Hi, we keep hearing the same thing from glaziers and the hire yards. Indoors there's no crane, and four people carrying a big pane is how backs and glass get broken. I'd like us to make a mobile, counterbalanced vacuum glass lift, about 150 a year. It has to take a 300 kg pane and get the middle of the vacuum head up to 4 m. It should turn the pane through a full circle, swing it about 20 degrees each way, and lay it flat for overhead glazing. Panes go down to 350 x 1,300 mm, and nothing on the head may stick out past the glass. Openings are often in a wall right in front of the lift, so no part of the base can stand further forward than the pane.

It must roll through a doorway 750 mm wide and 1,950 mm high, and weigh under 350 kg all up. Two people load it into a van without a ramp, so no counterweight over 20 kg. Site floors slope up to 2.5 degrees. Full height should take less than five minutes, and anything worked by hand no more than 200 N per person. There's often no power near the window, so it must work a full day and then charge from a yellow 110 V, 16 A site socket. A single leak or a flat battery must not drop the glass. It'll live in wet, dusty yards.

We're a tube and plate fabrication shop. There's about £15,000 for tooling in total, and two fitters to put these together. I want the build cost under £5,000, so be careful where you spend it.

# The design

**What the glass asks of the base**

The pane weighs 2.94 kN. It hangs ahead of the wheels, because the base may not reach past it, so tipping forward sets the layout. Feet under the pane would be the light answer, but they would hit the wall. I use ballast behind and a short front frame. A pin driven through each front castor fixes its wheel forward, which puts the tipping line 139 mm behind the pads' sealing edges. The front tyres still end 59 mm behind those edges.

Seven steel blocks of 175 x 55 x 190 mm weigh 14.4 kg each, 100 kg in all. Their centre is 0.81 m behind the tipping line, so they hold 81 kg m against the upright pane's 42. Left to swivel, the front wheels could trail and move that line 92 mm back, which would leave 72 against 69. So the rear castors do the steering. At 4 m I allow 90 mm of mast lean and 70 mm for one degree of floor. The pane's arm is then 0.30 m and its moment 90 kg m, so the lift's own weight has to help. I estimate a ratio of 1.4, still to be tested.

Sideways, a base that passes a door would tip with a pane at 4 m on a slope of about 3 degrees, too close to the floor's 2.5. Two side legs plug into the chassis and widen the track to about 1.44 m. They are compulsory above 2 m. A latch must hold the mast there until both are in. Two long legs plug in forward for sloping floors. All four stow upright beside the mast.

**Four metres from under a doorway**

The mast has a fixed section, two moving sections and a carriage. Each moving section travels 1,150 mm and the carriage 980 mm. With only one moving section, the mast would need another 575 mm of length to make up the lost travel, and at 2.3 m it would not pass the door.

All four pieces come from one aluminium 6061-T6 extrusion, 194 mm wide and nested at a pitch of 52 mm. One die is a tooling cost I can defend at 150 a year. The profile's area is about 2,730 mm², so a 1,670 mm length weighs 12.3 kg. The same profile in steel would add about 76 kg to the lift and break the mass limit. Two closed cells at the front resist twist.

Phenolic rollers run in the tracks. On the carriage the pane and head make about 1.5 kN m about the rope. Over a roller spacing of 335 mm that is 4.5 kN a pair, or 2.2 kN a roller. Raised sections keep 520 mm of overlap.

**Lifting by hand**

An electric winch would need a large battery and more of the budget. One person has five minutes, so a bought hand winch will do. It has an 8.2:1 spur gear and a brake that holds whenever the crank is let go.

One 6 mm rope serves every stage. Pane, head and moving mast come to about 390 kg on one fall, or 3.8 kN. The rope breaks at 25 kN, a factor of 6.6. Hoisting friction raises the pull to an estimated 4.5 kN. On the second layer, at a radius of 43 mm, the drum needs 194 N m. Through the gear and a 160 mm crank that is about 150 N, or 160 N with gear losses. Full travel takes some 140 turns, 3.5 minutes at 40 a minute.

Each sheave carries two falls, 7.6 kN, on a sealed double-row bearing with a static rating of 14.6 kN. The top sheaves stand askew to lead the rope from one section to the next. The foot sheaves are only 76 mm across at the rope, under 13 rope diameters, so the rope is a wear item. A bend test at full load must set its life.

**A head that hides behind a narrow pane**

Four pads in a square would hold well but would overhang a 350 mm pane. I put them in line on a pitch of 295 mm, each 276 mm across. The side handles make the head 312 mm wide, and the end hoops make it about 1,165 mm long.

At 0.65 bar on a cautious 265 mm circle, each pad pulls 3.6 kN. With a friction of 0.5, four pads hold 7.2 kN in shear, 2.4 times the pane. The outer pads form one circuit and the inner pads the other. Either pair loads the pane evenly and holds 1.2 times its weight.

The beam is 5 mm S355MC folded to a channel 170 mm wide. With the pane flat, each pad carries 735 N, which makes 326 N m at the centre screws. At the flange holes that gives about 150 MPa, against a yield of 355.

**Swing, tilt and turn**

The swivel is a 16 mm pin in two bronze bushes. The load makes about 600 N m there, 10 kN on each bush or 29 MPa. The pin itself bends at about 260 MPa, and plain C45 yields from about 305, so a tempered or thicker pin must be worked out before release. Friction alone should not hold a pane, so a cone under the clamp lever drops into seats at 0 and 25 degrees each way.

The pane hangs 0.10 m ahead of the tilt pin. With the head's weight that makes about 330 N m. Two people pushing a metre from the pin need 165 N each. A powered tilt would cost more than that effort justifies. A hydraulic damper controls the movement instead. Near upright its lever is only 35 mm, so it sees 9.4 kN. Its foot stud, loaded 18 mm from its bracket, is therefore 22 mm thick and bends at about 160 MPa.

Index plungers lock the tilt at 0 and 90 degrees and the rotation every 90. The upright beam is too long to tilt past the mast, so it is turned level first.

**Vacuum without mains**

The head carries a 12 V, 6.4 Ah battery, a diaphragm pump and a 110 V charger. The pump draws 3 A and runs only when a pad rises above -650 mbar, so the battery gives about an hour and a half of pumping; at 3 A a lead battery falls well short of its rated capacity. Each circuit has a non-return valve, a reserve, a gauge and a vacuum switch.

The release valves are bistable. They stay as last set with no current, so a flat battery vents nothing. A separate 9 V cell keeps the alarm alive.

Hoses and leads pass the hub through an 11 mm gap behind the beam's web. All of them turn with the head, apart from the pendant's coiled lead, which parks on the arm by a magnet and is taken in hand before turning.

**Made by a tube and plate shop**

Chassis, arms and brackets are laser-cut plate and sawn hollow section, drilled in jigs, welded and powder coated. The loose pins, the mast's studs and the sheaves are turned from bar and zinc plated against yard weather. The front rails are 40 x 40 x 3 tube. With 3 kN on a wheel 196 mm beyond the sleeve, they bend at about 125 MPa. Pad lips and facings are compression moulded in EPDM, whose simple moulds should keep tooling down. Castors, winch, damper, pump and valves are bought.

**Assembly and van loading**

The chassis comes first. The mast is built on trestles from the carriage backward, so its screws can be reached from behind. It is then bolted to its foot and roped. The head is built on a bench and joins by one pin and the damper.

For the van, blocks and head come off and the front frame pulls out. A ball lock pin ties the carriage down, and wheels behind the mast roll over the sill.

**Check against the brief**

- 300 kg at 4 m: grip missed, see below; head centre reaches 4,011 mm; strength and stability to be tested.
- Full turn, 20 degree swing, flat pane: met, with 360, 25 each way and 90 degrees. A pane that reaches more than 0.29 m behind the tilt pin can be laid flat only with the carriage near its top, clear of the mast. With the carriage at its lowest and the head fully swung, the head must be raised about 45 mm before it is turned, to clear the front frame.
- Smallest pane 350 x 1,300 mm: met by the part that turns with the glass, 312 x 1,165 mm. Behind it, the arm's lifting eye hangs 709 mm below the centre, 59 mm past an upright pane and 534 mm past a level one. So the eye pulls off once its two ball lock pins are drawn. The arm then ends 31 mm inside the upright pane, but still hangs 444 mm past a level one: does the buyer accept that?
- Base behind the glass: met with the head straight and the long legs stowed. With the head fully swung, one front tyre stands about 40 mm ahead of the pane's plane. At 20 degrees it is 23 mm: may that stay?
- Doorway: met, 1,744 mm high and about 590 wide.
- Under 350 kg: budget 318 kg, which leaves 32 kg for the extra pads, their arms, the screw feet, the tilting bars and the leg latch; to be weighed.
- Counterweights: met, 14.4 kg and a light handle.
- Floor of 2.5 degrees: partly missed. At 4 m it needs the long legs, which reach half a metre past the pane. Against a closed wall, the floor must be within 1 degree. Screw feet in line with the front axles, at the side legs and at the rear castors, set by a spirit level, must bring the base within it.
- Five minutes and 200 N: met on calculation for cranking alone, 3.5 minutes and 160 N. Fitting the side legs and levelling must be timed against the 1.5 minutes left. Tilting at full load takes two people and at least 0.83 m of lever on the pane; with less, the 200 N is missed. Plug-in bars a metre long must then give the lever. Rolling the loaded lift is to be tested.
- Working day: to be tested; it depends on how much the glass leaks. Charging from 110 V, 16 A: the plug and charger fit that socket. At 1 A, 6.4 Ah takes at least 6.4 hours; a full charge overnight is still to be shown.
- Leak or flat battery: one circuit holds 1.2 times the pane; to be tested. Building sites ask a factor of two from each circuit (EN 13155). At the alarm's 0.60 bar a pad pulls 3.3 kN, so the head is good for only 168 kg. Heavier panes need four more pads on plug-in arms, two per circuit: 4 x 3.3 x 0.5 = 6.6 kN, 2.2 times 300 kg. The factor of two takes a friction of 0.45, still to be tested on wet glass. The tipping, tilting and winch sums must take the new pads' weight.
- Van loading by two people: to be tested, once each person's share of the weight at the sill has been worked out against 200 N.
- Under £5,000: not costed. The hand winch, single die, plain tube and hand-worked axes serve it, but quotes must settle it.
- Tooling under £15,000, two fitters for 150 a year: neither is shown. The die, moulds and jigs need prices, and the first build a clock.
- Wet, dusty yards: not met yet. The covers are open toward the hub, so rain can reach the electrics. That end must be sealed around the hoses and leads, then spray tested.

Other weak spots: the raised mast twists, and an estimated 100 N sideways moves the pane 13 mm. If a trial on a mock-up finds that too loose for setting glass, the profile's cells must grow before the die is cut. Until rolling has been tested, a loaded lift may move only on level floor with the head at 1 m or lower.

**What could still tip or drop the pane**

The leg latch, the screw feet, the extra pads on their arms and the tilting bars still have to be worked out, and the model that follows doesn't have them. The leg latch, screw feet, extra pads, swivel pin and rope life hold up its release.

design.py (build123d, millimetres) builds the pieces and their assembly, and ends with product, the parts list, where each made piece names the folder of its shop programs. Its other words: bodies: what moves as one, the first standing still; joins: how the copies of a body hold; joints: a tree, each at 0 in the pose drawn; stops: copies that meet at the end of a range; loops: pins that close a linkage; couples: gears, screws, belts and cables; followers: pushed along until they touch; rolls: how it runs on the floor; cables: drawn only; order: each copy with the way it comes from, and how far; show: about six seconds of the product at work; along: threaded on before the wire is fixed; carries: the load of its use; yearly: how many are made in a year; spec: the ratings, loads, sizes and flows of such a product; drives: what moves each axis; tools: tool points with their payload. Part 1 of 4:

FILE: design.py
"""Counterbalanced hand-winch glass lift with a slimline four-pad vacuum head."""

from functools import cache
from math import atan2, cos, degrees, hypot, pi, radians, sin, sqrt, tan

from build123d import *


SIDES = (-1, 1)
X, Y, Z = Vector(1, 0, 0), Vector(0, 1, 0), Vector(0, 0, 1)

# ISO metric threads: pitch, clearance hole, across flats, head height, nut height
PITCH = {3: 0.5, 4: 0.7, 6: 1, 8: 1.25, 10: 1.5, 12: 1.75, 16: 2}
CLEAR = {3: 3.4, 4: 4.5, 6: 6.6, 8: 9, 10: 11, 12: 13.5}
FLATS = {6: 10, 8: 13, 10: 16, 12: 18, 16: 24}
HEAD = {6: 4, 8: 5.3, 10: 6.4, 12: 7.5}
NUT = {6: 5.2, 8: 6.8, 10: 8.4, 12: 10.8, 16: 14.8}
CLIP_GROOVE, CLIP_T = 12, 1.3  # DIN 6799 E-clip
GROOVE_W, LEAD_IN = CLIP_T + 0.05, 0.5
RING_GROOVE, RING_T, RING_GROOVE_W, RING_MARGIN, RING_ROOM = 17, 1.2, 1.3, 1.5, 28  # DIN 471 circlip for 18; spread in the pliers it is 26.2 across
END_PLAY = 0.6  # along a pin whose seat is welded
BREAK = 0.3  # cut edges that a hand meets are broken so wide; a piece that isn't yet dressed has them square

# Chassis
TUBE, TUBE_WALL, SLEEVE_WALL = 50, 3, 4
PLATE = 6
SIDE_Y, WALL_Y = 155, 100
SOCKET_Z, SOCKET = 167, 51  # the rear socket's tube spaces the decks, so that a coated 50 leg at the top of its tolerance slides between them
SOCKET_W, SOCKET_SIDE = 32, 12
GUIDE_Y = WALL_Y + PLATE + SOCKET_W + PLATE / 2  # a long leg lies against the inner wall, clear of the front castor
FIT_GAP = 0.25  # a side, where a cut piece goes between folded or extruded walls
DECK_X, DECK_W = (-212, 268), 78
DECK_Y = WALL_Y + PLATE + DECK_W / 2
DECK_OFF = (SOCKET + PLATE) / 2
OUTRIGGER_X, REAR_SOCKET_X, LEG_SOCKET_X = -205, (-195, -38), (95, 265)
TONGUE, TONGUE_WALL, TONGUE_L = 40, 4, 170  # an outrigger's end in its socket
TONGUE_OFF = (SOCKET - TONGUE) / 2 - SLEEVE_WALL
SOCKET_BOLT_X, TONGUE_NUT = (-56, 121), (22, 16)
WEB_X = (27, 27 + SOCKET_W + PLATE)
JACK_AT = (sum(WEB_X) / 2, 118)  # a screw from below takes up a short leg's play
SLEEVE_X = (OUTRIGGER_X, LEG_SOCKET_X[1])
SLEEVE_Z = SOCKET_Z + (SOCKET + TUBE) / 2 + PLATE
SLEEVE_TOP = SLEEVE_Z + TUBE / 2
CLAMPS = ((-134, -1), (204, -1), (204, 1))  # x and side
BOSS_H = 10
SPLAY, OUTRIGGER_L, STEM_ALONG, BOX_PIN_ALONG = 11, 195, 143, 112
FOOT_T, FOOT_Z, FOOT_BOLT_Z = 8, (115, 330), (128, 215, 262)
LASH_D, LASH_X, LASH_Z, LASH_Y = 25, -18, 305, (-130, 150)
SMALL_CASTOR_X = 240
AXLE_X, AXLE_Z, AXLE_D = -192, 118, 18
TRANSPORT_D, TRANSPORT_W, TRANSPORT_Y = 180, 74, 62

# Front frame and castors
RAIL, RAIL_X = 40, (SLEEVE_X[0], 395)
RAIL_Z = SLEEVE_Z - TUBE / 2 + SLEEVE_WALL + RAIL / 2
FRAME_LOCK_X = 160  # its plunger pins the frame in its one working place, pushed home
FRAME_OUT = SLEEVE_X[1] - RAIL_X[0]  # for transport it pulls right out
RAIL_PLAY = TUBE - 2 * SLEEVE_WALL - RAIL
CROSSBAR_X, CROSSBAR_L = RAIL_X[1] + RAIL / 2, 554
CASTOR_Y, CASTOR_PLATE, CASTOR_HOLES = 240, (100, 85), (80, 60)
CASTOR_TOP = RAIL_Z - RAIL / 2 - PLATE
FRONT_D, FRONT_W, FRONT_TRAIL, FRONT_CROWN = 160, 45, 46, 74
STEER_PIN, STEER_PIN_L, STEER_DEEP, STEER_L, STEER_AT = 8, 35, 12, 24, (FRONT_CROWN / 2 + 4, -18)  # a driven spring pin fixes a front castor's direction, from its inner side
STEM_D, STEM_W, STEM_TRAIL, STEM_H, REAR_SWING = 100, 32, 42, SOCKET_Z - TUBE / 2, 30
STEM_SEAT, STEM_SLEEVE = 28, (17.2, 12.6)  # the sleeve is 3/8 inch pipe
SMALL_D, SMALL_W, SMALL_TRAIL, SMALL_H = 56, 22, 26, 71

# Ballast
BEARER_X, BEARER_W, BEARER_H, BEARER_L = -343, 100, 24, 424
BOX_T, BOX_H, BOX_LEAN, BOX_JOG = 4, 118, 12, 70
BOX_FLOOR = SOCKET_Z + TUBE / 2 + BEARER_H + BOX_T
BOX_X, BOX_STEP_X, BOX_Y = (-459, -220), -400, (186, 143)
FLOOR_HOLE_Y = 120  # two holes hold the floor on the mill, and then take plug welds to the bearer, dressed flush
BOX_TUBE_AT, BOX_TUBE_L, BOX_TUBE_TILT = (-199, 342), 354, 10
BOX_WHEEL_AT, BOX_WHEEL_D, BOX_FOOT_BACK = (-256, 357), 52, 48
BLOCK, BLOCK_X, BLOCK_GAP = (175, 55, 190), -313, 0.5
GRIP_D, GRIP_SPAN, GRIP_H, GRIP_SUNK = 8, 120, 48, 15
GRIP_BEND = 16

# Mast: one extrusion for the three sections and the carriage
MAST_X, MAST_Z, MAST_L, MAST_PITCH = 10, 70, 1670, 52
MAST_TOP = MAST_Z + MAST_L
MAST_HALF, SIDE_WALL, BACK_WALL, TRACK = 97, 3.5, 5, 40
CELL_Y, CELL_WALL = 74, 5  # each side is a closed cell from here outward: J 229,000 mm4
SHOULDER_X, LIP_X = BACK_WALL + TRACK, 2 * (BACK_WALL + TRACK)
RIB_Y, FLANGE_Y, LIP_Y, FLANGE_BOLT_Y = (50, 56), 72, 59, 63  # the rib keeps the flange bolts' heads from turning
NOTCH_W, NOTCH_Z, NOTCH_R = 92, 1616, 8
CARRIAGE_Z, CARRIAGE_L = 615, 385
LIFT_RANGE, SECTION_TRAVEL = (-280, 700), 1150
LIFT_TOP = LIFT_RANGE[1] + 2 * SECTION_TRAVEL
ROLLER_D, ROLLER_W, ROLLER_HUB, JOURNAL_D, STUD_BASE = 39.2, 14, 10, 18, 2  # the roller passes the narrowest track that EN 755-9 allows
SHIM_T, TOP_SHIM_T = 1.5, 1.2  # chosen for a side gap of 0.5 at a foot roller and 0.8 at a top one, which gives 0.75 inward under the rated load
STUD_GROOVE = STUD_BASE + ROLLER_HUB + 0.2
TOP_ROLLER_X, FOOT_ROLLER_X = MAST_PITCH + BACK_WALL + TRACK / 2, 18
TOP_ROLLER_Z, ROLLER_INSET = 1720, 25
ROLLER_GAP, GAP_R, GAP_STUB = 18, 7, 0.5  # lip or flange is cut away from the section's end to so far past a roller's axis
SPACER_D, SPACER_PROUD = 18, 0.5  # a spacer leads each side screw through the cell to its inner wall
SPACER_L = MAST_HALF + SPACER_PROUD - CELL_Y - CELL_WALL
STUD_WASHER = (10.5, 30, 2.5)
ROPE_D, FALL_Y, SHEAVE_W, SHEAVE_RIM = 6, 38, 16, 6  # rope 6 x 19 with steel core, breaking at 25 kN
GROOVE_R, GROOVE_ANGLE, GROOVE_LIP = 3.2, 45, 1  # DIN 15061
BEARING, BEARING_SHOULDER, SIDE_WASHER = (25, 52, 18), 1.5, 2  # double-row 4205, C0 14.6 kN
SHEAVE_HUB, SPIGOT_D, AXLE_WASHER = 62, 18, (13, 35, 5)
FOOT_SHEAVE_D, TOP_SHEAVE_D = 2 * FALL_Y, 92
CAGE, CAGE_W = (30, 120, 3), 36
FALL_X = MAST_PITCH - CAGE[0] / 2
SKEW = degrees(atan2(MAST_PITCH, 2 * FALL_Y))
TOP_CAGE_Z, FOOT_CAGE_Z, CARRIAGE_CAGE_Z = MAST_TOP - CAGE[1] / 2, 235, 685
KEEPER_GAP = 2  # rim to cage, under half the rope
TOP_OFF, FOOT_OFF = (e * (CAGE[1] / 2 - CAGE[2] - KEEPER_GAP - d / 2 - SHEAVE_RIM) for e, d in ((1, TOP_SHEAVE_D), (-1, FOOT_SHEAVE_D)))
TOP_SHEAVE_Z, FOOT_SHEAVE_Z, CARRIAGE_SHEAVE_Z = TOP_CAGE_Z + TOP_OFF, FOOT_CAGE_Z + FOOT_OFF, CARRIAGE_CAGE_Z + FOOT_OFF
SEAT_T, SEAT_Z, SEAT_SCREW_Z = 12, (1540, MAST_TOP - CAGE[1]), (1558, 1595)
STOP, STOP_SCREWS = (35, 25, 90), (12, 38)
STOP_REACH = CAGE[1] / 2
UPPER_STOP_Z, LOWER_STOP_Z = FOOT_CAGE_Z + SECTION_TRAVEL + STOP_REACH, FOOT_CAGE_Z - STOP_REACH
CARRIAGE_STOP_Z = CARRIAGE_CAGE_Z + LIFT_RANGE[0] - STOP_REACH
UPPER_STOP_SCREWS, LOWER_STOP_SCREWS, CARRIAGE_STOP_SCREWS = ([z + e * k for k in STOP_SCREWS] for z, e in ((UPPER_STOP_Z, 1), (LOWER_STOP_Z, -1), (CARRIAGE_STOP_Z, -1)))
ANCHOR_Y, ANCHOR_Z, ANCHOR_BASE, THIMBLE_W = -33, 1590, 16, 11
HOUSING_Z, HOUSING_BOLT_Z, CHEEK_Y, GUARD_AT = (1543, 1744), (1722, 1608, 1558), 51, (-47, 1731)
CAP_X, TAB_T = (-24, 30), 2  # the mast cap's middle and the housing's seat reach from behind the first cage
HOLD_X, HOLD_Z, HOLD_PARK_Z = 224, 630, 290  # the hold-down pin's hole in the carriage, and where the pin is parked

# Winch, struts, loading wheels, stowed legs
WINCH_PLATE_Z, WINCH_PLATE_BOLT_Z = (905, 1225), (920, 1008, 1190)
WINCH_BOLTS = ((-18, 1062), (18, 1062), (0, 1205))
WINCH_T = 10
WINCH_BASE = MAST_X - WINCH_T
DRUM_X, DRUM_Z, DRUM_D, DRUM_CORE = -79, 1160, 150, 68
MODULE, GEAR_TEETH, PINION_TEETH, PINION_ANGLE, PROFILE_SHIFT = 2, 74, 9, 21, 0.4
GEAR_AT, ROPE_AT, BRAKE_AT, SHAFT_D = (-28, -18), (-18, 42), -41, 14  # along the drum; two layers of ten turns hold the rope
DRUM_Y = -sum(ROPE_AT) / 2
FIXED_SKEW = degrees(atan2(MAST_X + FALL_X - DRUM_X + DRUM_CORE / 2 + ROPE_D, FALL_Y - DRUM_Y))  # aims the first sheave at the middle of the drum: fleet angle under 3
GEAR_CENTRES = MODULE * (GEAR_TEETH + PINION_TEETH) / 2
CRANK_X, CRANK_Z = DRUM_X + GEAR_CENTRES * sin(radians(PINION_ANGLE)), DRUM_Z - GEAR_CENTRES * cos(radians(PINION_ANGLE))
CRANK_R, CRANK_Y, CRANK_ANGLE, WINCH_HALF = 160, 200, 20, 48
STRUT_D, STRUT_WALL, STRUT_END = 25, 2, 18
STRUT_FLAT = 40
STRUT_FOOT, STRUT_HEAD = Vector(-180, 148, 275), Vector(0, 86, 965)
STRUT_L = (STRUT_HEAD - STRUT_FOOT).length
STRUT_LEAN = degrees(atan2(STRUT_FOOT.Y - STRUT_HEAD.Y, STRUT_HEAD.Z - STRUT_FOOT.Z))
LOAD_PIVOT, LOAD_TUBE, LOAD_REACH, LOAD_INDEX_R = (-23, 975), 30, 187, 62
LOAD_ANGLES, LOAD_TOP = (18, 0, -28, -54), 37  # the pin's holes; unpinned, the arm rises to the winch
LOAD_D, LOAD_W, LOAD_Y, LOAD_WASHER = 130, 40, 95, (17, 30, 3)
LOAD_CLIP_Y = LOAD_Y + LOAD_W + LOAD_WASHER[2] + 0.2
STOW_Z, STOW_H, STOW_Y, STOW_X = (352, 690), 25, (100, 182), (100, 176)
LEG, LEG_X, SPIGOT = (50, 30, 3), 46, (40, 20)
LEGS = {"long": (129, 1054, 998), "short": (160, 689, 657)}  # y, length, castor height

# Carriage arm and swivel
MOUNT_T, MOUNT_X, MOUNT_Z, MOUNT_BOLT_Z = 20, 72, (640, 835), (665, 804)
ARM, ARM_Z = 60, 782
SWIVEL_X, NOSE, NOSE_R, NOSE_H, NOSE_T = 416, 36, 3, 76, 8
PIN_D, PIN_PLAY, BUSH_D, BUSH_FLANGE = 16, 0.05, 20, 2
CLEVIS_T, CLEVIS_GAP = 10, NOSE_H + 2 * BUSH_FLANGE + 1
CLAMP_R, SWIVEL_RANGE = 60, 25
SEAT_D, CONE_DEEP, CONE_H = 18, 3, 4  # the lever's cone and its three seats
CONE_TURN = 810  # of the lever, to free the cone
ADAPTOR_T, ADAPTOR_Z, ADAPTOR_BOLT_Z = 12, (665, 905), (680, 706, 862, 891)

# Lifting arm, tilt and rotation
TILT_X, HEAD_Z = 502, 1011
LIFT_ARM, LIFT_ARM_X, LIFT_ARM_Z, CRUSH_D = 40, 476, (535, 1001), 16
LIFT_ARM_BACK = LIFT_ARM_X - LIFT_ARM / 2
FORK_T = 8
TILT_PIN_D, TILT_BUSH_D, TILT_PIN_HEAD = 20, 23, 24  # the near bush takes the one-sided pull of the damper
TILT_RING_GROOVE, TILT_RING_W = 19, 2.6  # DIN 471 circlip for 20
FORK_Y = (LIFT_ARM + FORK_T) / 2
CHEEK_IN = LIFT_ARM / 2 + FORK_T + BUSH_FLANGE + END_PLAY
CHEEK_OUT = CHEEK_IN + FORK_T
STOP_BAR, STOP_SPARE = (70, 20), 3  # the welded stops stand so far back; two screws are set until the plunger drops freely at each end
HEEL_DROP, LEVEL_BACK, LEVEL_L = 78, 32, 30  # those screws, from the pivot
EYE_T, EYE_AT, EYE_PIN_X, EYE_PIN_Z, EYE_PIN_OUT, EYE_OUT = 10, (499, 334), 482, (402, 451), 32, 90  # for a small pane the eye pulls off
DAMPER_Y, DAMPER_FOOT, DAMPER_HEAD = -50, (460, 568), (468, 1057)
DAMPER_L = hypot(DAMPER_HEAD[0] - DAMPER_FOOT[0], DAMPER_HEAD[1] - DAMPER_FOOT[1])
BARREL_END = 364
DAMPER_EYE, DAMPER_PIN, DAMPER_ROOT, BRACKET_T = 16, 18, 22, 12  # 326 N m on a lever of 35 is 9.4 kN: 160 MPa in the studs
TILT_LOCK_AT, LOCK_D, LOCK_TRAVEL, LOCK_HOLE = (-28, -44), 12, 12, 12.5
PLUNGER_D, PLUNGER_PITCH, PLUNGER_THREAD = 20, 1.5, 10  # index plungers M20 x 1.5
PLUNGER_L = 26
FORK_FOOT, PACKER_T, PACKER = -92, 12, (40, 24)
TURN_LOCK_R, TURN_LOCK_ANGLE = 72, 30
DISC_X, DISC_D, DISC_T, THRUST_T = 529, 180, 10, 2
BLOCK_BACK, CENTRE_T, CENTRE_L, CENTRE_SCREW_Z = DISC_X + DISC_T + THRUST_T, 15, 190, 73
CENTRE_SCREW_X, LUG = 555, (22, 40, 10)  # the screws pass the beam's flanges near its neutral axis
HUB_D, HUB_BUSH_D, HUB_WASHER, CASTLE = 20, 25, 3, (13, 19)  # castle nut DIN 935 M16

# Vacuum head; heights are from the rotation axis, but those of the pendant and its coil from the floor
BEAM_X, BEAM_W, BEAM_L, BEAM_T = (540, 572), 170, 954, 5
WEB = BEAM_X[1] - BEAM_T
PAD_PITCH, PAD_D, PAD_PLATE_D, PAD_T, PAD_SPACER, PAD_SCREW, LIP_H = 295, 276, 250, 18, 3, 22, 7
PAD_Z = [PAD_PITCH * k for k in (1.5, 0.5, -0.5, -1.5)]
BEAD_Z, BEAD_DEPTH, BEAD_SQUEEZE = (9, 15), 8, 0.8
FACING_D, FACING_T, FACING_RIBS = 246, 1.5, (112, 86, 60, 34)
HANDLE_D, HANDLE_X, HANDLE_Z, HANDLE_OUT = 18, 557, (22, 322), 62
HOOP_D, HOOP_X, HOOP_SPAN, HOOP_H, HOOP_LEAN = 8, 562, 130, 102, 9
HOOP_BEND, HANDLE_BEND = 16, 27
COVER_X, COVER_T, COVER_FROM, COVER_SLOPE = (510, 548), 1.5, 132, 45
COVER_SCREW_X, COVER_SCREW_Z = 544, (128, 272, 415)
GAUGE_Y, GAUGE_Z, GAUGE_D, LAMP_AT = 42, (382, 170), 42, (50, 223)
SOUNDER_AT, SWITCH_Y, SWITCH_HOLE = (16, -376), -46, (30, 22)
GLAND_AT, PLUG_AT, PLUG_DROOP = (553, 38), (526, 72), 36
PLUG_TAIL, PLUG_BODY = 44, 62
BATTERY, BATTERY_AT, STRAP_Y, STRAP_FOOT = (51, 94, 151), (-29, 272), -38, 10
CHARGER, CHARGER_AT = (32, 56, 76), (-46, 424)
BOARD, BOARD_AT, POST_H = (170, 50, 1.6), (51, 272), 10
BOARD_HOLES = [(80 * k, 20 * s) for k in (-1, 0, 1) for s in SIDES]
TANK, TANK_Y, TANK_Z, CAP_T, PORT_Y = (50, 40, 2), 55, (-408, -238), 10, 11
EARTH_AT = (62, 456)
PUMP_Z, PUMP_FEET = -255, (40, 116)
PORT, PORT_PITCH = 10, 1  # M10 x 1 pneumatic ports
BARB, VALVE_L, FILTER_BARBS, ELBOW_H, SWITCH_L = 18, 42, (-9, 0, 9), 19, 34
PENDANT_Z, PENDANT_L, COIL_AT, COIL_Z, COIL_D, COIL_PITCH = 740, 90, (463, 40), (376, 640), 22, 8
SOCKETS = {"battery": (-48, -16), "main switch": (-34, -16), "pump": (-20, -16), "charger": (56, 17), "near switch": (-59, 17), "far switch": (-42, 17),
           "near valve": (-26, 17), "far valve": (-12, 17), "sounder": (9, 17), "pendant": (23, 17), "lamp": (38, 17)}  # on the board


# ---------------------------------------------------------------- sketches, features and places

def outline(points, plane=Plane.XY):
    """A face through corners (u, v) or (u, v, radius)."""
    with BuildSketch(plane) as sketch:
        Polygon(*[p[:2] for p in points], align=None)
        for p in points:
            if len(p) > 2:
                fillet(sketch.vertices().sort_by_distance((p[0], p[1], 0))[0], p[2])
    return sketch.sketch


def oblong(u0, u1, v0, v1, r=0, plane=Plane.XY):
    return outline([(u, v, r) if r else (u, v) for u, v in ((u0, v0), (u1, v0), (u1, v1), (u0, v1))], plane)


def corners(size):
    return [(a * size[0] / 2, b * size[1] / 2) for a in SIDES for b in SIDES]


def centred(size, r=0, plane=Plane.XY):
    return oblong(-size[0] / 2, size[0] / 2, -size[1] / 2, size[1] / 2, r, plane)


def disc(d, u=0, v=0, plane=Plane.XY):
    with BuildSketch(plane) as sketch:
        with Locations((u, v)):
            Circle(d / 2)
    return sketch.sketch


def box_section(w, h, wall):
    """Cold-formed hollow section, outer corners of two walls."""
    with BuildSketch() as sketch:
        RectangleRounded(w, h, 2 * wall)
        RectangleRounded(w - 2 * wall, h - 2 * wall, wall, mode=Mode.SUBTRACT)
    return sketch.sketch


def hexagon(flats, z=0):
    with BuildSketch(Plane.XY.offset(z)) as sketch:
        RegularPolygon(flats / 2, 6, major_radius=False)
    return sketch.sketch


def folded(points, t, r, plane=Plane.XY):
    """The edge of a sheet of thickness t, folded with inside radius r along a middle line."""
    line = [Vector(*p) for p in points]
    ways = [(b - a).normalized() for a, b in zip(line, line[1:])]
    skins = []
    for side in SIDES:
        normals = [Vector(-w.Y, w.X) * side for w in ways]
        skin = [tuple(line[0] + normals[0] * t / 2)[:2]]
        for p, a, b, way in zip(line[1:], normals, normals[1:], ways[1:]):
            corner = p + (a + b) * (t / 2 / (1 + a.dot(b)))
            skin.append((corner.X, corner.Y, r if a.dot(way) > 0 else r + t))
        skins.append(skin + [tuple(line[-1] + normals[-1] * t / 2)[:2]])
    return outline(skins[0] + skins[1][::-1], plane)


def bow(span, height, r):
    """The middle line of a U that stands on z = 0."""
    with BuildLine(Plane.XZ) as line:
        FilletPolyline((-span / 2, 0), (-span / 2, height), (span / 2, height), (span / 2, 0), radius=r)
    return line.wire()


def toothed(teeth, module, shift, turn, plane):
    """Involute spur gear of 20 degrees, a tooth at the angle turn."""
    pitch, base = module * teeth / 2, module * teeth / 2 * cos(radians(20))
    involute = lambda r: sqrt(max(r * r / base / base - 1, 0)) - atan2(sqrt(max(r * r - base * base, 0)), base)
    half = lambda r: (pi / 2 - 0.2 + 2 * shift * tan(radians(20))) / teeth + involute(pitch) - involute(r)
    radii = [pitch + module * (k + shift) for k in (-1.25, -0.6, -0.1, 0.4, 0.9)]
    flank = [(r, -half(r)) for r in radii] + [(r, half(r)) for r in radii[::-1]]
    return outline([polar(r, turn + 360 * k / teeth + degrees(a)) for k in range(teeth) for r, a in flank], plane)


def polar(r, angle, about=(0, 0)):
    return about[0] + r * cos(radians(angle)), about[1] + r * sin(radians(angle))


def spin(points, mode=Mode.ADD):
    """Revolves corners (radius, z) about z."""
    revolve(outline(points, Plane.XZ), Axis.Z, mode=mode)


def plate(face, t, mode=Mode.ADD):
    extrude(face, t / 2, both=True, mode=mode)


def rod(d, start, way, length, mode=Mode.ADD):
    extrude(disc(d, plane=Plane(start, z_dir=way)), length, mode=mode)


def bore(d, start, way, depth):
    rod(d, start, way, depth, Mode.SUBTRACT)


def holes(d, *points):
    """Through a plate that lies in x and y."""
    for u, v in points:
        bore(d, (u, v, -30), Z, 60)


def cross_hole(d, point, way):
    """Through both walls of a tube."""
    bore(d, Vector(point) - way * 40, way, 80)


def reamed(d, length):
    """A fit about z, with a lead-in at each mouth."""
    r, end = d / 2, length / 2
    spin([(0, -end), (r + LEAD_IN, -end), (r, LEAD_IN - end), (r, end - LEAD_IN), (r + LEAD_IN, end), (0, end)], Mode.SUBTRACT)


def break_ends(part, along=Axis.Z):
    """Both cut ends of a section, inside and out."""
    faces = part.faces().sort_by(along)
    chamfer(faces[0].edges() + faces[-1].edges(), BREAK)


def tapped(d, start, way, depth):
    """A blind thread, drilled three pitches deeper."""
    core, floor = (d - PITCH[d]) / 2, depth + 3 * PITCH[d]
    side = Plane(start, z_dir=way)
    section = [(0, 0), (d / 2, 0), (d / 2, depth), (core, depth), (core, floor), (0, floor + 0.6 * core)]
    revolve(outline(section, Plane(start, x_dir=side.x_dir, z_dir=-side.y_dir)), Axis(start, way), mode=Mode.SUBTRACT)


def clip_end(d, z, groove=CLIP_GROOVE, width=GROOVE_W):
    """Corners of a shaft end with a clip's groove at z."""
    end = z + width + 2
    return [(d / 2, z), (groove / 2, z), (groove / 2, z + width), (d / 2, z + width), (d / 2, end - 0.5), (d / 2 - 0.5, end), (0, end)]


def thread_end(d, z, length):
    """Corners of a threaded end at a shoulder z; its run-out lies under the washer."""
    return [(d / 2, z), (d / 2, z + length - 1), (d / 2 - 1, z + length), (0, z + length)]


def at(point, up=Z, along=None):
    """A place whose z points along up, and whose x along along."""
    up = Vector(up)
    return Plane(point, x_dir=along or (Y if abs(up.X) > 0.5 else X) - up * up.dot(Y if abs(up.X) > 0.5 else X), z_dir=up).location


def upright(x, y, z):
    """For a plate drawn in the product's x and z."""
    return at((x, y, z), -Y)


def across(x, y, z):
    """For a plate drawn in the product's y and z."""
    return at((x, y, z), X)


# ---------------------------------------------------------------- chassis

@cache
def make_deck_plate():
    with BuildPart() as part:
        plate(oblong(*DECK_X, -DECK_W / 2, DECK_W / 2, 3), PLATE)
        holes(CLEAR[10], (SMALL_CASTOR_X, SIDE_Y - DECK_Y), (JACK_AT[0], JACK_AT[1] - DECK_Y))
    return part.part


@cache
def make_inner_wall():
    """Closes the side member toward the mast."""
    half, ear = DECK_OFF + PLATE / 2, AXLE_Z - SOCKET_Z
    with BuildPart() as part:
        plate(outline([(DECK_X[0], half), (DECK_X[0], ear - 22, 12), (AXLE_X + 20, ear - 22, 12), (AXLE_X + 50, -half, 10), (DECK_X[1], -half), (DECK_X[1], half)]), PLATE)
        holes(AXLE_D + 0.5, (AXLE_X, ear))
    return part.part


@cache
def make_rear_socket():
    with BuildPart() as part:
        extrude(box_section(SOCKET, SOCKET, SLEEVE_WALL), REAR_SOCKET_X[1] - REAR_SOCKET_X[0])
        cross_hole(CLEAR[12], (0, TONGUE_OFF, SOCKET_BOLT_X[0] - REAR_SOCKET_X[0]), X)  # through both walls, so that one piece serves both sides
    return part.part


@cache
def make_socket_wall():
    """Its bolt goes on through the guide into a long leg's hole."""
    with BuildPart() as part:
        plate(oblong(*LEG_SOCKET_X, -SOCKET / 2, SOCKET / 2), SOCKET_SIDE)
        holes(12, (SOCKET_BOLT_X[1], 0))
    return part.part


@cache
def make_socket_guide():
    """With the inner wall it forms the socket of a long leg."""
    with BuildPart() as part:
        plate(oblong(*LEG_SOCKET_X, -SOCKET / 2, SOCKET / 2), PLATE)
        holes(CLEAR[12], (SOCKET_BOLT_X[1], 0))
    return part.part


@cache
def make_socket_web():
    """Two of them form the socket of a short leg."""
    with BuildPart() as part:
        plate(oblong(WALL_Y + PLATE - SIDE_Y, TUBE / 2, -SOCKET / 2, SOCKET / 2), PLATE)
        holes(CLEAR[10], (0, 0))
    return part.part


@cache
def make_sleeve():
    with BuildPart() as part:
        extrude(box_section(TUBE, TUBE, SLEEVE_WALL), SLEEVE_X[1] - SLEEVE_X[0])
        break_ends(part)
        for x in sorted({x for x, _ in CLAMPS}):
            bore(CLEAR[10], (0, TUBE / 2, x - SLEEVE_X[0]), -Y, 10)
        bore(LOCK_D + 1, (TUBE / 2, RAIL_Z - SLEEVE_Z, FRAME_LOCK_X - SLEEVE_X[0]), -X, 10)
    return part.part


@cache
def make_sleeve_cap():
    """The front frame's inner stop, with a drain."""
    with BuildPart() as part:
        plate(centred((TUBE, TUBE), 2 * SLEEVE_WALL), SLEEVE_WALL)
        holes(6, (0, -13))
    return part.part


@cache
def make_plunger_boss():
    with BuildPart() as part:
        rod(32, (0, 0, 0), Z, PLUNGER_THREAD)
        holes(PLUNGER_D, (0, 0))
    return part.part


@cache
def make_hold_down_post():
    """For transport its pin goes through the upper hole into the lowered carriage, which then holds the sections down."""
    foot, lock = SOCKET_Z + SOCKET / 2 + PLATE - HOLD_PARK_Z, HOLD_Z + LIFT_RANGE[0] - HOLD_PARK_Z
    with BuildPart() as part:
        plate(outline([(-13, foot), (13, foot), (13, lock + 14, 10), (-13, lock + 14, 10)]), PLATE)
        holes(8.5, (0, 0), (0, lock))
        holes(6, (0, -25))  # lanyard
    return part.part


@cache
def make_outrigger():
    with BuildPart() as part:
        extrude(box_section(TUBE, TUBE, TUBE_WALL).moved(Pos(0, 0, -10)), OUTRIGGER_L + 10)
        split(bisect_by=Plane.XY.rotated((0, -SPLAY, 0)))
        cross_hole(STEM_SLEEVE[0], (0, 0, STEM_ALONG), Y)
    return part.part


@cache
def make_outrigger_plate():
    with BuildPart() as part:
        plate(centred((TUBE, TUBE), 2 * TUBE_WALL), PLATE)
    return part.part


@cache
def make_outrigger_tongue():
    """The socket bolt draws it against the socket's outer wall."""
    with BuildPart() as part:
        extrude(box_section(TONGUE, TONGUE, TONGUE_WALL), TONGUE_L)
        bore(TONGUE_NUT[0], (TONGUE / 2, 0, SOCKET_BOLT_X[0] - OUTRIGGER_X - PLATE), -X, 10)
    return part.part


@cache
def make_tongue_nut():
    """Welded flush into the tongue."""
    with BuildPart() as part:
        rod(TONGUE_NUT[0], (0, 0, 0), Z, TONGUE_NUT[1])
        holes(12, (0, 0))
    return part.part


@cache
def make_stem_sleeve():
    """Welded through an outrigger or a leg, it takes the pull of a castor's nut."""
    with BuildPart() as part:
        rod(STEM_SLEEVE[0], (0, 0, 0), Z, TUBE)
        bore(STEM_SLEEVE[1], (0, 0, 0), Z, TUBE)
    return part.part


@cache
def make_cross_tube():
    with BuildPart() as part:
        plate(box_section(TUBE, TUBE, 5), 2 * WALL_Y)
        bore(6, (0, -TUBE / 2, 0), Y, 10)  # vent
    return part.part


@cache
def make_mast_foot():
    with BuildPart() as part:
        plate(oblong(-WALL_Y, WALL_Y, *FOOT_Z, 5).moved(Pos(0, -SOCKET_Z)), FOOT_T)
        holes(CLEAR[8], *[(s * FLANGE_BOLT_Y, z - SOCKET_Z) for z in FOOT_BOLT_Z for s in SIDES])
        window = oblong(-10, 10, LOWER_STOP_SCREWS[1] - SOCKET_Z - FLATS[10] / 2, LOWER_STOP_SCREWS[0] - SOCKET_Z + 12, 2)
        plate(window, FOOT_T, Mode.SUBTRACT)  # the mast hangs in it by the lower stop's screws while it is bolted
    return part.part


@cache
def make_lashing_boss():
    with BuildPart() as part:
        rod(40, (0, 0, 0), Z, WALL_Y)
        bore(LASH_D, (0, 0, 0), Z, WALL_Y)
    return part.part


@cache
def make_lashing_bar():
    with BuildPart() as part:
        rod(LASH_D, (0, 0, 0), Z, LASH_Y[1] - LASH_Y[0] - LOAD_TUBE)
        cross_hole(6, (0, 0, 12), X)
    return part.part


@cache
def make_lashing_post():
    with BuildPart() as part:
        extrude(box_section(LOAD_TUBE, LOAD_TUBE, 2), 115)
    return part.part


@cache
def make_tow_socket():
    with BuildPart() as part:
        extrude(box_section(60, 40, TUBE_WALL), 75)
        split(bisect_by=Plane.XY.offset(60).rotated((0, SPLAY, 0)), keep=Keep.BOTTOM)
    return part.part


@cache
def make_clamp_boss():
    with BuildPart() as part:
        spin([(5, 0), (11, 0), (11, BOSS_H - 0.5), (10.5, BOSS_H), (5, BOSS_H)])
    return part.part


@cache
def make_leg_shelf():
    with BuildPart() as part:
        plate(oblong(0, 165, 0, SIDE_Y - TUBE / 2 - WALL_Y, 2), 10)
    return part.part


@cache
def make_leg_spigot():
    """A stowed leg stands over it."""
    with BuildPart() as part:
        extrude(centred(SPIGOT), 60)
    return part.part


@cache
def make_strut_lug():
    drop = (STRUT_FOOT.Z - SLEEVE_TOP) / cos(radians(STRUT_LEAN)) + STRUT_WALL * tan(radians(STRUT_LEAN))
    with BuildPart() as part:
        plate(outline([(-18, -drop), (18, -drop), (18, 18, 17), (-18, 18, 17)]), PLATE)
        holes(CLEAR[10], (0, 0))
    return part.part


@cache
def make_box_pin():
    """Locates the ballast box; a linchpin goes through it."""
    with BuildPart() as part:
        rod(12, (0, 0, 0), Z, BEARER_H + 14)
        cross_hole(5, (0, 0, BEARER_H + 3), X)
    return part.part


@cache
def make_transport_axle():
    end = clip_end(AXLE_D, WALL_Y + PLATE + END_PLAY)
    with BuildPart() as part:
        spin([(r, -z) for r, z in end[::-1]] + end)
    return part.part


@cache
def make_wheel_spacer():
    length = 2 * TRANSPORT_Y - TRANSPORT_W - 2 * END_PLAY
    with BuildPart() as part:
        plate(disc(25), length)
        bore(19, (0, 0, -length / 2), Z, length)
    return part.part


@cache
def make_front_rail():
    with BuildPart() as part:
        extrude(box_section(RAIL, RAIL, TUBE_WALL), RAIL_X[1] - RAIL_X[0])
        bore(LOCK_D + 2 * RAIL_PLAY, (RAIL / 2, 0, FRAME_LOCK_X - RAIL_X[0]), -X, TUBE_WALL)  # for the plunger
    return part.part


@cache
def make_crossbar():
    with BuildPart() as part:
        plate(box_section(RAIL, RAIL, TUBE_WALL), CROSSBAR_L)
        break_ends(part)
    return part.part


@cache
def make_castor_plate():
    with BuildPart() as part:
        plate(centred(CASTOR_PLATE, 4), PLATE)
        holes(CLEAR[8], *corners(CASTOR_HOLES))  # castor top plate, 80 x 60
    return part.part


# ---------------------------------------------------------------- ballast

def outrigger_point(along, s, z):
    return Vector(OUTRIGGER_X - along * cos(radians(SPLAY)), s * (SIDE_Y + along * sin(radians(SPLAY))), z)


BOX_JOG_X = BOX_STEP_X + (BOX_Y[0] - BOX_Y[1]) / tan(radians(BOX_JOG))
BOX_TOP_X = BOX_X[0] - BOX_H * tan(radians(BOX_LEAN))


@cache
def make_box_bearer(dressed=True):
    pin = outrigger_point(BOX_PIN_ALONG, 1, 0)
    with BuildPart() as part:
        w, t = BEARER_W / 2 - BOX_T / 2, BEARER_H - BOX_T / 2
        plate(folded([(-w, 0), (-w, t), (w, t), (w, 0)], BOX_T, BOX_T, Plane.XZ), BEARER_L)
        if dressed:
            break_ends(part, Axis.Y)
        holes(13.5, *[(pin.X - BEARER_X, s * pin.Y) for s in SIDES])
    return part.part


@cache
def make_box_floor():
    wide, narrow = (y + BOX_T for y in BOX_Y)
    half = [(BOX_X[0] - BOX_T, wide, 3), (BOX_STEP_X + 3, wide, 3), (BOX_JOG_X + 3, narrow, 3), (BOX_X[1], narrow, 3)]
    with BuildPart() as part:
        plate(outline([(x, -y, r) for x, y, r in half] + half[::-1]).moved(Pos(-BEARER_X, 0)), BOX_T)
        holes(CLEAR[8], *[(0, s * FLOOR_HOLE_Y) for s in SIDES])
    return part.part


@cache
def make_box_side_far():
    line = [(BOX_TOP_X - 5, BOX_Y[0]), (BOX_STEP_X, BOX_Y[0]), (BOX_JOG_X, BOX_Y[1]), (BOX_X[1], BOX_Y[1])]
    with BuildPart() as part:
        extrude(folded([(x - BEARER_X, y) for x, y in line], BOX_T, BOX_T), BOX_H, dir=Z)
        split(bisect_by=Plane((BOX_X[0] - BEARER_X, 0, 0), z_dir=(cos(radians(BOX_LEAN)), 0, sin(radians(BOX_LEAN)))))
    return part.part


@cache
def make_box_side_near():
    with BuildPart() as part:
        add(mirror(make_box_side_far(), Plane.XZ, mode=Mode.PRIVATE))
    return part.part


@cache
def make_box_back():
    with BuildPart() as part:
        plate(oblong(-BOX_Y[0] - BOX_T / 2, BOX_Y[0] + BOX_T / 2, 1.1, BOX_H / cos(radians(BOX_LEAN))), BOX_T)
    return part.part


@cache
def make_box_front():
    with BuildPart() as part:
        plate(oblong(-BOX_Y[1] + BOX_T / 2, BOX_Y[1] - BOX_T / 2, 0, 100), BOX_T)
    return part.part


def on_box_tube(u, v):
    """A point beside the box's leaning top tube, from its middle."""
    return polar(hypot(u, v), degrees(atan2(v, u)) - BOX_TUBE_TILT)


@cache
def make_box_tube():
    with BuildPart() as part:
        plate(box_section(36, 36, 2), BOX_TUBE_L)
        break_ends(part)
    return part.part


@cache
def make_box_post():
    with BuildPart() as part:
        plate(outline([on_box_tube(-14, -18), (-50, -98), (-36, -98), on_box_tube(14, -18)]), BOX_T)
    return part.part


@cache
def make_box_foot():
    with BuildPart() as part:
        extrude(centred((12, 20)), BOX_TUBE_L / 2 - BOX_Y[1] - BOX_T / 2)
    return part.part


@cache
def make_box_bracket():
    wheel = (BOX_WHEEL_AT[0] - BOX_TUBE_AT[0], BOX_WHEEL_AT[1] - BOX_TUBE_AT[1])
    with BuildPart() as part:
        plate(outline([on_box_tube(-18, 25), (-70, 28, 10), (-70, 2, 8), (-55, -12, 15), (-65, -95), (-56, -95), on_box_tube(-18, -16)]), BOX_T)
        holes(CLEAR[8], wheel)
    return part.part


@cache
def make_ballast_block():
    with BuildPart() as part:
        extrude(centred(BLOCK), BLOCK[2])
        break_ends(part)
        for s in SIDES:
            r = GRIP_D / 2 + 0.05
            revolve(outline([(s * GRIP_SPAN / 2 + u, BLOCK[2] - v) for u, v in ((0, 0), (r, 0), (r, GRIP_SUNK), (0, GRIP_SUNK + 0.6 * r))], Plane.XZ), Axis((s * GRIP_SPAN / 2, 0, 0), Z), mode=Mode.SUBTRACT)
    return part.part


@cache
def make_ballast_handle():
    with BuildPart() as part:
        sweep(disc(GRIP_D, -GRIP_SPAN / 2), bow(GRIP_SPAN, GRIP_H + GRIP_SUNK, GRIP_BEND))
    return part.part


# ---------------------------------------------------------------- mast

def mast_corners():
    """A narrow back with a track each side, and a wide front of two box cells whose lips close a second pair of tracks."""
    face, front = SHOULDER_X + BACK_WALL, LIP_X + BACK_WALL
    half = [(0, FLANGE_Y, 1), (BACK_WALL, FLANGE_Y, 1), (BACK_WALL, RIB_Y[1], 0.5), (SHOULDER_X, RIB_Y[1], 0.5), (SHOULDER_X, MAST_HALF, 1.5),
            (front, MAST_HALF, 1.5), (front, LIP_Y, 1), (LIP_X, LIP_Y, 1), (LIP_X, CELL_Y, 0.5), (face, CELL_Y, 0.5),
            (face, RIB_Y[0], 2), (BACK_WALL, RIB_Y[0], 1)]
    return half[::-1] + [(x, -y, r) for x, y, r in half]


def mast_cells():
    """The corners of the two voids, which make the section stiff in twist."""
    back, inner, outer = SHOULDER_X + BACK_WALL, CELL_Y + CELL_WALL, MAST_HALF - SIDE_WALL
    return [[(x, s * y, 2) for x, y in ((back, inner), (LIP_X, inner), (LIP_X, outer), (back, outer))] for s in SIDES]


def mast_length(length, dressed):
    with BuildPart(mode=Mode.PRIVATE) as bar:
        extrude(outline(mast_corners()), length, dir=Z)
        for cell in mast_cells():
            extrude(outline(cell), length, dir=Z, mode=Mode.SUBTRACT)
        if dressed:
            break_ends(bar)
    add(bar.part)


def spacer_holes(x, z):
    """In both cells: the spacer passes the outer wall, its screw the inner one."""
    for s in SIDES:
        bore(SPACER_D, (x, s * MAST_HALF, z), -s * Y, SIDE_WALL)
        bore(CLEAR[10], (x, s * (CELL_Y + CELL_WALL), z), -s * Y, CELL_WALL)


FLANGE_GAP = (RIB_Y[1] + GAP_STUB, ROLLER_INSET + ROLLER_GAP)  # its side, and its depth from the section's end
LIP_GAP = (CELL_Y - GAP_STUB, MAST_TOP - TOP_ROLLER_Z + ROLLER_GAP)


def foot_roller_seats(end, way):
    """A roller stands on each rib near that end, and reaches through the flange to the section behind."""
    side, depth = FLANGE_GAP
    for s in SIDES:
        bore(CLEAR[10], (FOOT_ROLLER_X, s * RIB_Y[1], end + way * ROLLER_INSET), -s * Y, RIB_Y[1] - RIB_Y[0])
        extrude(oblong(s * side, s * MAST_HALF, end - way * ROLLER_GAP, end + way * depth, GAP_R, Plane.YZ), BACK_WALL, dir=X, mode=Mode.SUBTRACT)


def mast_column(back_holes, dressed):
    """What the fixed and the moving sections share: the length, the sheave notch, and the top rollers' holes and gaps in the lips."""
    mast_length(MAST_L, dressed)
    extrude(oblong(-NOTCH_W / 2, NOTCH_W / 2, NOTCH_Z - MAST_Z, MAST_L + 20, NOTCH_R, Plane.YZ), BACK_WALL, mode=Mode.SUBTRACT)
    side, depth = LIP_GAP
    extrude(oblong(-side, side, MAST_L - depth, MAST_L + 20, GAP_R, Plane.YZ.offset(LIP_X)), BACK_WALL, mode=Mode.SUBTRACT)
    spacer_holes(TOP_ROLLER_X, TOP_ROLLER_Z - MAST_Z)
    for d, y, z in back_holes:
        bore(d, (0, y, z - MAST_Z), X, BACK_WALL)


@cache
def make_fixed_section(dressed=True):
    heights = FOOT_BOLT_Z + STOW_Z + WINCH_PLATE_BOLT_Z + HOUSING_BOLT_Z
    with BuildPart() as part:
        mast_column([(CLEAR[8], s * FLANGE_BOLT_Y, z) for z in heights for s in SIDES] + [(CLEAR[10], 0, z) for z in LOWER_STOP_SCREWS + UPPER_STOP_SCREWS]
                    + [(CLEAR[10], y, z) for y, z in WINCH_BOLTS], dressed)
    return part.part


@cache
def make_moving_section(dressed=True):
    heights = (*LOWER_STOP_SCREWS, *CARRIAGE_STOP_SCREWS, *UPPER_STOP_SCREWS, *SEAT_SCREW_Z)
    with BuildPart() as part:
        mast_column([(CLEAR[10], 0, z) for z in heights] + [(CLEAR[10], ANCHOR_Y, ANCHOR_Z), (SPIGOT_D, 0, FOOT_SHEAVE_Z)], dressed)
        foot_roller_seats(0, 1)
    return part.part


@cache
def make_carriage(dressed=True):
    with BuildPart() as part:
        mast_length(CARRIAGE_L, dressed)
        bore(SPIGOT_D, (0, 0, CARRIAGE_SHEAVE_Z - CARRIAGE_Z), X, BACK_WALL)
        bore(8.5, (HOLD_X - MAST_X - 3 * MAST_PITCH, MAST_HALF, HOLD_Z - CARRIAGE_Z), -Y, SIDE_WALL)
        foot_roller_seats(0, 1)
        foot_roller_seats(CARRIAGE_L, -1)
        for z in MOUNT_BOLT_Z:
            spacer_holes(MOUNT_X, z - CARRIAGE_Z)
    return part.part


@cache
def make_cell_spacer():
    with BuildPart() as part:
        r, bore_r = SPACER_D / 2 - 0.05, 5.25
        spin([(bore_r, 0), (r - 0.3, 0), (r, 0.3), (r, SPACER_L - 0.3), (r - 0.3, SPACER_L), (bore_r, SPACER_L)])
    return part.part


@cache
def make_roller_stud():
    """Tapped M10 right through; its circlip goes on from the end, inside the roller's recess."""
    r, groove = JOURNAL_D / 2 - 0.05, (STUD_GROOVE, STUD_GROOVE + RING_GROOVE_W)
    end = groove[1] + RING_MARGIN
    with BuildPart() as part:
        spin([(5, 0), (11.5, 0), (12, 0.5), (12, STUD_BASE), (r, STUD_BASE), (r, groove[0]), (RING_GROOVE / 2, groove[0]), (RING_GROOVE / 2, groove[1]), (r, groove[1]),
              (r, end - 0.3), (r - 0.3, end), (5, end)])
    return part.part


ANCHOR_GROOVE = ANCHOR_BASE + THIMBLE_W + 0.2


@cache
def make_anchor_stud():
    """Holds the rope's eye in line with the last fall."""
    with BuildPart() as part:
        spin([(0, 0), (11.5, 0), (12, 0.5), (12, ANCHOR_BASE), (JOURNAL_D / 2 - 0.05, ANCHOR_BASE), *clip_end(JOURNAL_D - 0.1, ANCHOR_GROOVE)])
        tapped(10, (0, 0, 0), Z, 17)
    return part.part


@cache
def make_guide_roller():
    """Its rim carries the mast's moment, its outer face the side play."""
    r, width = ROLLER_D / 2, ROLLER_W
    with BuildPart() as part:
        spin([(JOURNAL_D / 2, 0.5), (JOURNAL_D / 2 + 0.5, 0), (r - 1, 0), (r, 1), (r, width - 1), (r - 1, width), (RING_ROOM / 2, width), (RING_ROOM / 2, ROLLER_HUB), (JOURNAL_D / 2, ROLLER_HUB)])
    return part.part

def sheave(pitch_d):
    """The bearing's seat, N7, ends at a shoulder; the groove's flanks are flared and its lips rounded."""
    rim, half, seat, face = pitch_d / 2 + SHEAVE_RIM, SHEAVE_W / 2, BEARING[1] / 2 - 0.01, BEARING[2] / 2
    back, hub, flare = -face - BEARING_SHOULDER, SHEAVE_HUB / 2, radians(GROOVE_ANGLE / 2)
    apex = (pitch_d - ROPE_D) / 2 + GROOVE_R - GROOVE_R / sin(flare)
    lip = (rim - apex) * tan(flare)
    groove = [(rim, -lip, GROOVE_LIP), (apex, 0, GROOVE_R), (rim, lip, GROOVE_LIP)]
    spin([(seat - 2.5, back), (hub, back), (hub, -half), (rim, -half), *groove, (rim, half),
          (hub, half), (hub, face), (seat + 0.5, face), (seat, face - 0.5), (seat, -face), (seat - 2.5, -face)])


@cache
def make_top_sheave():
    with BuildPart() as part:
        sheave(TOP_SHEAVE_D)
    return part.part


@cache
def make_foot_sheave():
    with BuildPart() as part:
        sheave(FOOT_SHEAVE_D)
    return part.part


CAGE_IN, AXLE_R = CAGE[0] / 2 - CAGE[2], BEARING[0] / 2 - 0.01
AXLE_BACK = [(0, -CAGE[0] / 2), (AXLE_R - 0.5, -CAGE[0] / 2), (AXLE_R, 0.5 - CAGE[0] / 2)]


@cache
def make_top_axle():
    """Its shoulder and a clip take one wall of the cage between them, so the tube's width doesn't matter."""
    shoulder = CAGE_IN - END_PLAY / 2
    with BuildPart() as part:
        spin([*AXLE_BACK, (AXLE_R, shoulder - 0.5), (AXLE_R - 0.5, shoulder), (SPIGOT_D / 2 - 0.1, shoulder), *clip_end(SPIGOT_D - 0.2, CAGE[0] / 2 + END_PLAY / 2)])
    return part.part


@cache
def make_foot_axle():
    """Its spigot bears in the mast's wall."""
    r, end = SPIGOT_D / 2 - 0.1, CAGE[0] / 2 + BACK_WALL - 0.8
    with BuildPart() as part:
        spin([*AXLE_BACK, (AXLE_R, CAGE_IN - 0.5), (AXLE_R - 0.5, CAGE_IN), (r, CAGE_IN), (r, end - 0.3), (r - 0.3, end), (0, end)])
        tapped(12, (0, 0, end), -Z, 20)
    return part.part


def cage(off, spigot_side):
    """Carries the axle at both ends and keeps the rope in its groove; the sheave floats between two washers."""
    plate(box_section(*CAGE), CAGE_W)
    bore(SPIGOT_D, (0, off, 0), spigot_side * X, CAGE[0])
    bore(BEARING[0], (0, off, 0), -spigot_side * X, CAGE[0])


@cache
def make_sheave_cage():
    with BuildPart() as part:
        cage(TOP_OFF, 1)
    return part.part


@cache
def make_foot_cage():
    """Its ends meet the stops."""
    with BuildPart() as part:
        cage(FOOT_OFF, -1)
    return part.part


@cache
def make_cage_seat():
    """Carries a top sheave's cage and, on the top section, the rope's anchor."""
    with BuildPart() as part:
        plate(oblong(2 - RIB_Y[0], 20, SEAT_Z[0] - SEAT_Z[1], 0, 2), SEAT_T)
        holes(CLEAR[10], (ANCHOR_Y, ANCHOR_Z - SEAT_Z[1]))
        holes(10, *[(0, z - SEAT_Z[1]) for z in SEAT_SCREW_Z])
    return part.part


@cache
def make_stop_block():
    """A cage meets its end at z = 0; its long tail spreads the moment over the mast's wall."""
    with BuildPart() as part:
        extrude(centred(STOP), STOP[2])
        for z in STOP_SCREWS:
            tapped(10, (-STOP[0] / 2, 0, z), X, 18)
    return part.part


@cache
def make_roller_tab():
    with BuildPart() as part:
        plate(outline([(-16, MAST_TOP - TOP_ROLLER_Z), (-15, -16, 8), (15, -16, 8), (16, MAST_TOP - TOP_ROLLER_Z)]), TAB_T)
        holes(CLEAR[10], (0, 0))
    return part.part


@cache
def make_housing_plate():
    low, high = (z - SEAT_Z[1] for z in (HOUSING_Z[0], MAST_TOP))
    with BuildPart() as part:
        plate(outline([(-FLANGE_Y - 3, low, 3), (FLANGE_Y + 3, low, 3), (FLANGE_Y + 3, high), (-FLANGE_Y - 3, high)]), PLATE)
        plate(oblong(-32, NOTCH_W / 2, 0, high + 10, 2), PLATE, Mode.SUBTRACT)
        holes(CLEAR[8], *[(s * FLANGE_BOLT_Y, z - SEAT_Z[1]) for z in HOUSING_BOLT_Z for s in SIDES])
    return part.part


HOUSING_IN = CHEEK_Y - BOX_T / 2


@cache
def make_housing_seat():
    """A shelf from cheek to cheek, level with the plate's notch: the first cage stands on both, its axle over them."""
    with BuildPart() as part:
        plate(oblong(CAP_X[0] - MAST_X, -PLATE, -HOUSING_IN, HOUSING_IN), SEAT_T)
    return part.part


@cache
def make_mast_cap():
    """Lies on the fixed section, and ties the first cage's head to the housing and to both roller tabs; the middle section rises through its fork."""
    rear, middle = (x - MAST_X for x in CAP_X)
    face, edge, tip = SHOULDER_X + BACK_WALL - 2, MAST_HALF + SPACER_PROUD + TAB_T + 0.5, LIP_X + BACK_WALL - 1
    half = [(rear, HOUSING_IN), (-PLATE, HOUSING_IN), (-PLATE, FLANGE_Y + 3), (SHOULDER_X, edge, 10), (tip, edge, 1), (tip, CELL_Y + 2, 2), (face, CELL_Y + 2, 2),
            (face, RIB_Y[0] + 2, 2), (middle, RIB_Y[0] + 2, 4)]
    with BuildPart() as part:
        extrude(outline([(p[0], -p[1], *p[2:]) for p in half] + half[::-1]), HOUSING_Z[1] - MAST_TOP)
    return part.part


@cache
def make_housing_cheek():
    top = HOUSING_Z[1] - SEAT_Z[1]
    with BuildPart() as part:
        plate(outline([(0, top), (-66, top, 6), (-69, 98, 10), (-64, 78, 20), (-65, 35, 60), (-51, -46, 6), (0, -46), (0, 2), (-26, 2, 6), (-26, 82, 6), (0, 82)]), BOX_T)
        holes(CLEAR[8], (GUARD_AT[0] - MAST_X + PLATE, GUARD_AT[1] - SEAT_Z[1]))
    return part.part


@cache
def make_guard_tube():
    with BuildPart() as part:
        plate(disc(14), 2 * CHEEK_Y - BOX_T)
        bore(9, (0, 0, -CHEEK_Y), Z, 2 * CHEEK_Y)
    return part.part


@cache
def make_winch_plate():
    low, high = (z - STRUT_HEAD.Z for z in WINCH_PLATE_Z)
    slope = tan(radians(STRUT_LEAN))
    edge = STRUT_HEAD.Y - (STRUT_WALL + WINCH_T) / cos(radians(STRUT_LEAN))
    relief = [(edge + 7 * slope, -7), (edge - 4, -7), (edge - 4, 6), (edge - 6 * slope, 6)]  # for the tip of the strut's screw
    half = [(edge - low * slope, low, 3), *relief, (edge - 26 * slope, 26), (FLANGE_Y + 5, 32), (FLANGE_Y + 5, high, 5)]
    with BuildPart() as part:
        plate(outline(half + [(-p[0], *p[1:]) for p in half[::-1]]), WINCH_T)
        holes(CLEAR[8], *[(s * FLANGE_BOLT_Y, z - STRUT_HEAD.Z) for z in WINCH_PLATE_BOLT_Z for s in SIDES])
        holes(10, *[(y, z - STRUT_HEAD.Z) for y, z in WINCH_BOLTS])
    return part.part


@cache
def make_strut_pad():
    with BuildPart() as part:
        plate(centred((26, 30), 6), WINCH_T)
        holes(10, (0, 0))
    return part.part


@cache
def make_strut():
    """Tube with both ends pressed flat; z runs from hole to hole."""
    width, fade = pi * (STRUT_D - STRUT_WALL) / 2 + STRUT_WALL, 1.2 * STRUT_D
    inner = STRUT_FLAT - STRUT_END
    with BuildPart() as part:
        rod(STRUT_D, (0, 0, inner + fade), Z, STRUT_L - 2 * (inner + fade))
        bore(STRUT_D - 2 * STRUT_WALL, (0, 0, inner + fade), Z, STRUT_L - 2 * (inner + fade))
        for z, way in ((0, 1), (STRUT_L, -1)):
            flat = centred((2 * STRUT_WALL, width), 0, Plane.XY.offset(z + way * inner))
            tube = Plane.XY.offset(z + way * (inner + fade)).rotated((0, 0, 45))
            loft([flat, disc(STRUT_D, plane=tube)], ruled=True)
            loft([centred((0.2, width - 2 * STRUT_WALL), 0, Plane.XY.offset(z + way * inner)), disc(STRUT_D - 2 * STRUT_WALL, plane=tube)], ruled=True, mode=Mode.SUBTRACT)
            extrude(flat, STRUT_FLAT, dir=-way * Z)
            cross_hole(CLEAR[10], (0, 0, z), X)
            bore(5, (-STRUT_D / 2, 0, z + way * (inner + fade + 10)), X, 5)  # drains the plating bath
    return part.part


@cache
def make_quadrant():
    root = WINCH_BASE - LOAD_PIVOT[0]
    with BuildPart() as part:
        plate(outline([(root, 43), (-52, 43, 8), (-77, 17, 8), (-70, -33, 8), (-38, -67, 8), (root, -67)]), PLATE)
        holes(10.3, (0, 0))
        holes(8.5, *[polar(LOAD_INDEX_R, 180 - a) for a in LOAD_ANGLES])
    return part.part


@cache
def make_lanyard_tab():
    with BuildPart() as part:
        plate(oblong(-10, 10, -36, 11, 4), 2)
        holes(CLEAR[10], (0, 0))
        holes(5, (0, -28))
    return part.part


@cache
def make_loading_arm():
    with BuildPart() as part:
        extrude(box_section(LOAD_TUBE, LOAD_TUBE, 2).moved(Pos(0, 0, -14)), LOAD_REACH + 34)
        for d, z in ((10.3, 0), (8.5, LOAD_INDEX_R), (20.2, LOAD_REACH)):
            cross_hole(d, (0, 0, z), X)
    return part.part


@cache
def make_loading_axle():
    end = [(10, LOAD_Y - 0.2), (7.95, LOAD_Y - 0.2), *clip_end(15.9, LOAD_CLIP_Y)]
    with BuildPart() as part:
        spin([(r, -z) for r, z in end[::-1]] + end)
    return part.part


@cache
def make_stowage_bar():
    with BuildPart() as part:
        plate(centred((2 * STOW_Y[1], STOW_H), 2), PLATE)
        holes(CLEAR[8], *[(s * FLANGE_BOLT_Y, 0) for s in SIDES])
    return part.part


@cache
def make_stowage_loop():
    t = BOX_T
    inner, outer, front = STOW_Y[0] + t / 2, STOW_Y[1] - t / 2 - 1, STOW_X[1] - MAST_X - t / 2
    with BuildPart() as part:
        plate(folded([(0, outer), (front, outer), (front, inner), (STOW_X[0] - MAST_X, inner)], t, t), STOW_H)
    return part.part


def leg(length, castor):
    extrude(box_section(*LEG), length)
    cross_hole(STEM_SLEEVE[0], (0, 0, castor), X)


@cache
def make_long_leg():
    with BuildPart() as part:
        leg(*LEGS["long"][1:])
        break_ends(part)
        cross_hole(CLEAR[12], (0, 0, SOCKET_BOLT_X[1] - WEB_X[1] - PLATE / 2), Y)  # pushed home to the web, it takes the leg bolt
    return part.part


@cache
def make_short_leg():
    with BuildPart() as part:
        leg(*LEGS["short"][1:])
        break_ends(part)
        cross_hole(CLEAR[10], (0, 0, 86), Y)
        cross_hole(CLEAR[10], (0, 0, SIDE_Y - WALL_Y - PLATE), Y)  # pushed home to the inner wall, it takes the web screw
    return part.part


# ---------------------------------------------------------------- carriage arm and swivel

ARM_ROOT = MAST_X + 3 * MAST_PITCH + MOUNT_X + MOUNT_T / 2
ARM_END = SWIVEL_X - NOSE / 2 - NOSE_T


@cache
def make_arm_mount():
    half = CELL_Y - FIT_GAP
    with BuildPart() as part:
        plate(oblong(-half, half, MOUNT_Z[0] - ARM_Z, MOUNT_Z[1] - ARM_Z, 4), MOUNT_T)
        holes(16, (0, 0))  # vents the arm
        for s in SIDES:
            for z in MOUNT_BOLT_Z:
                tapped(10, (s * half, z - ARM_Z, 0), -s * X, 22)
    return part.part
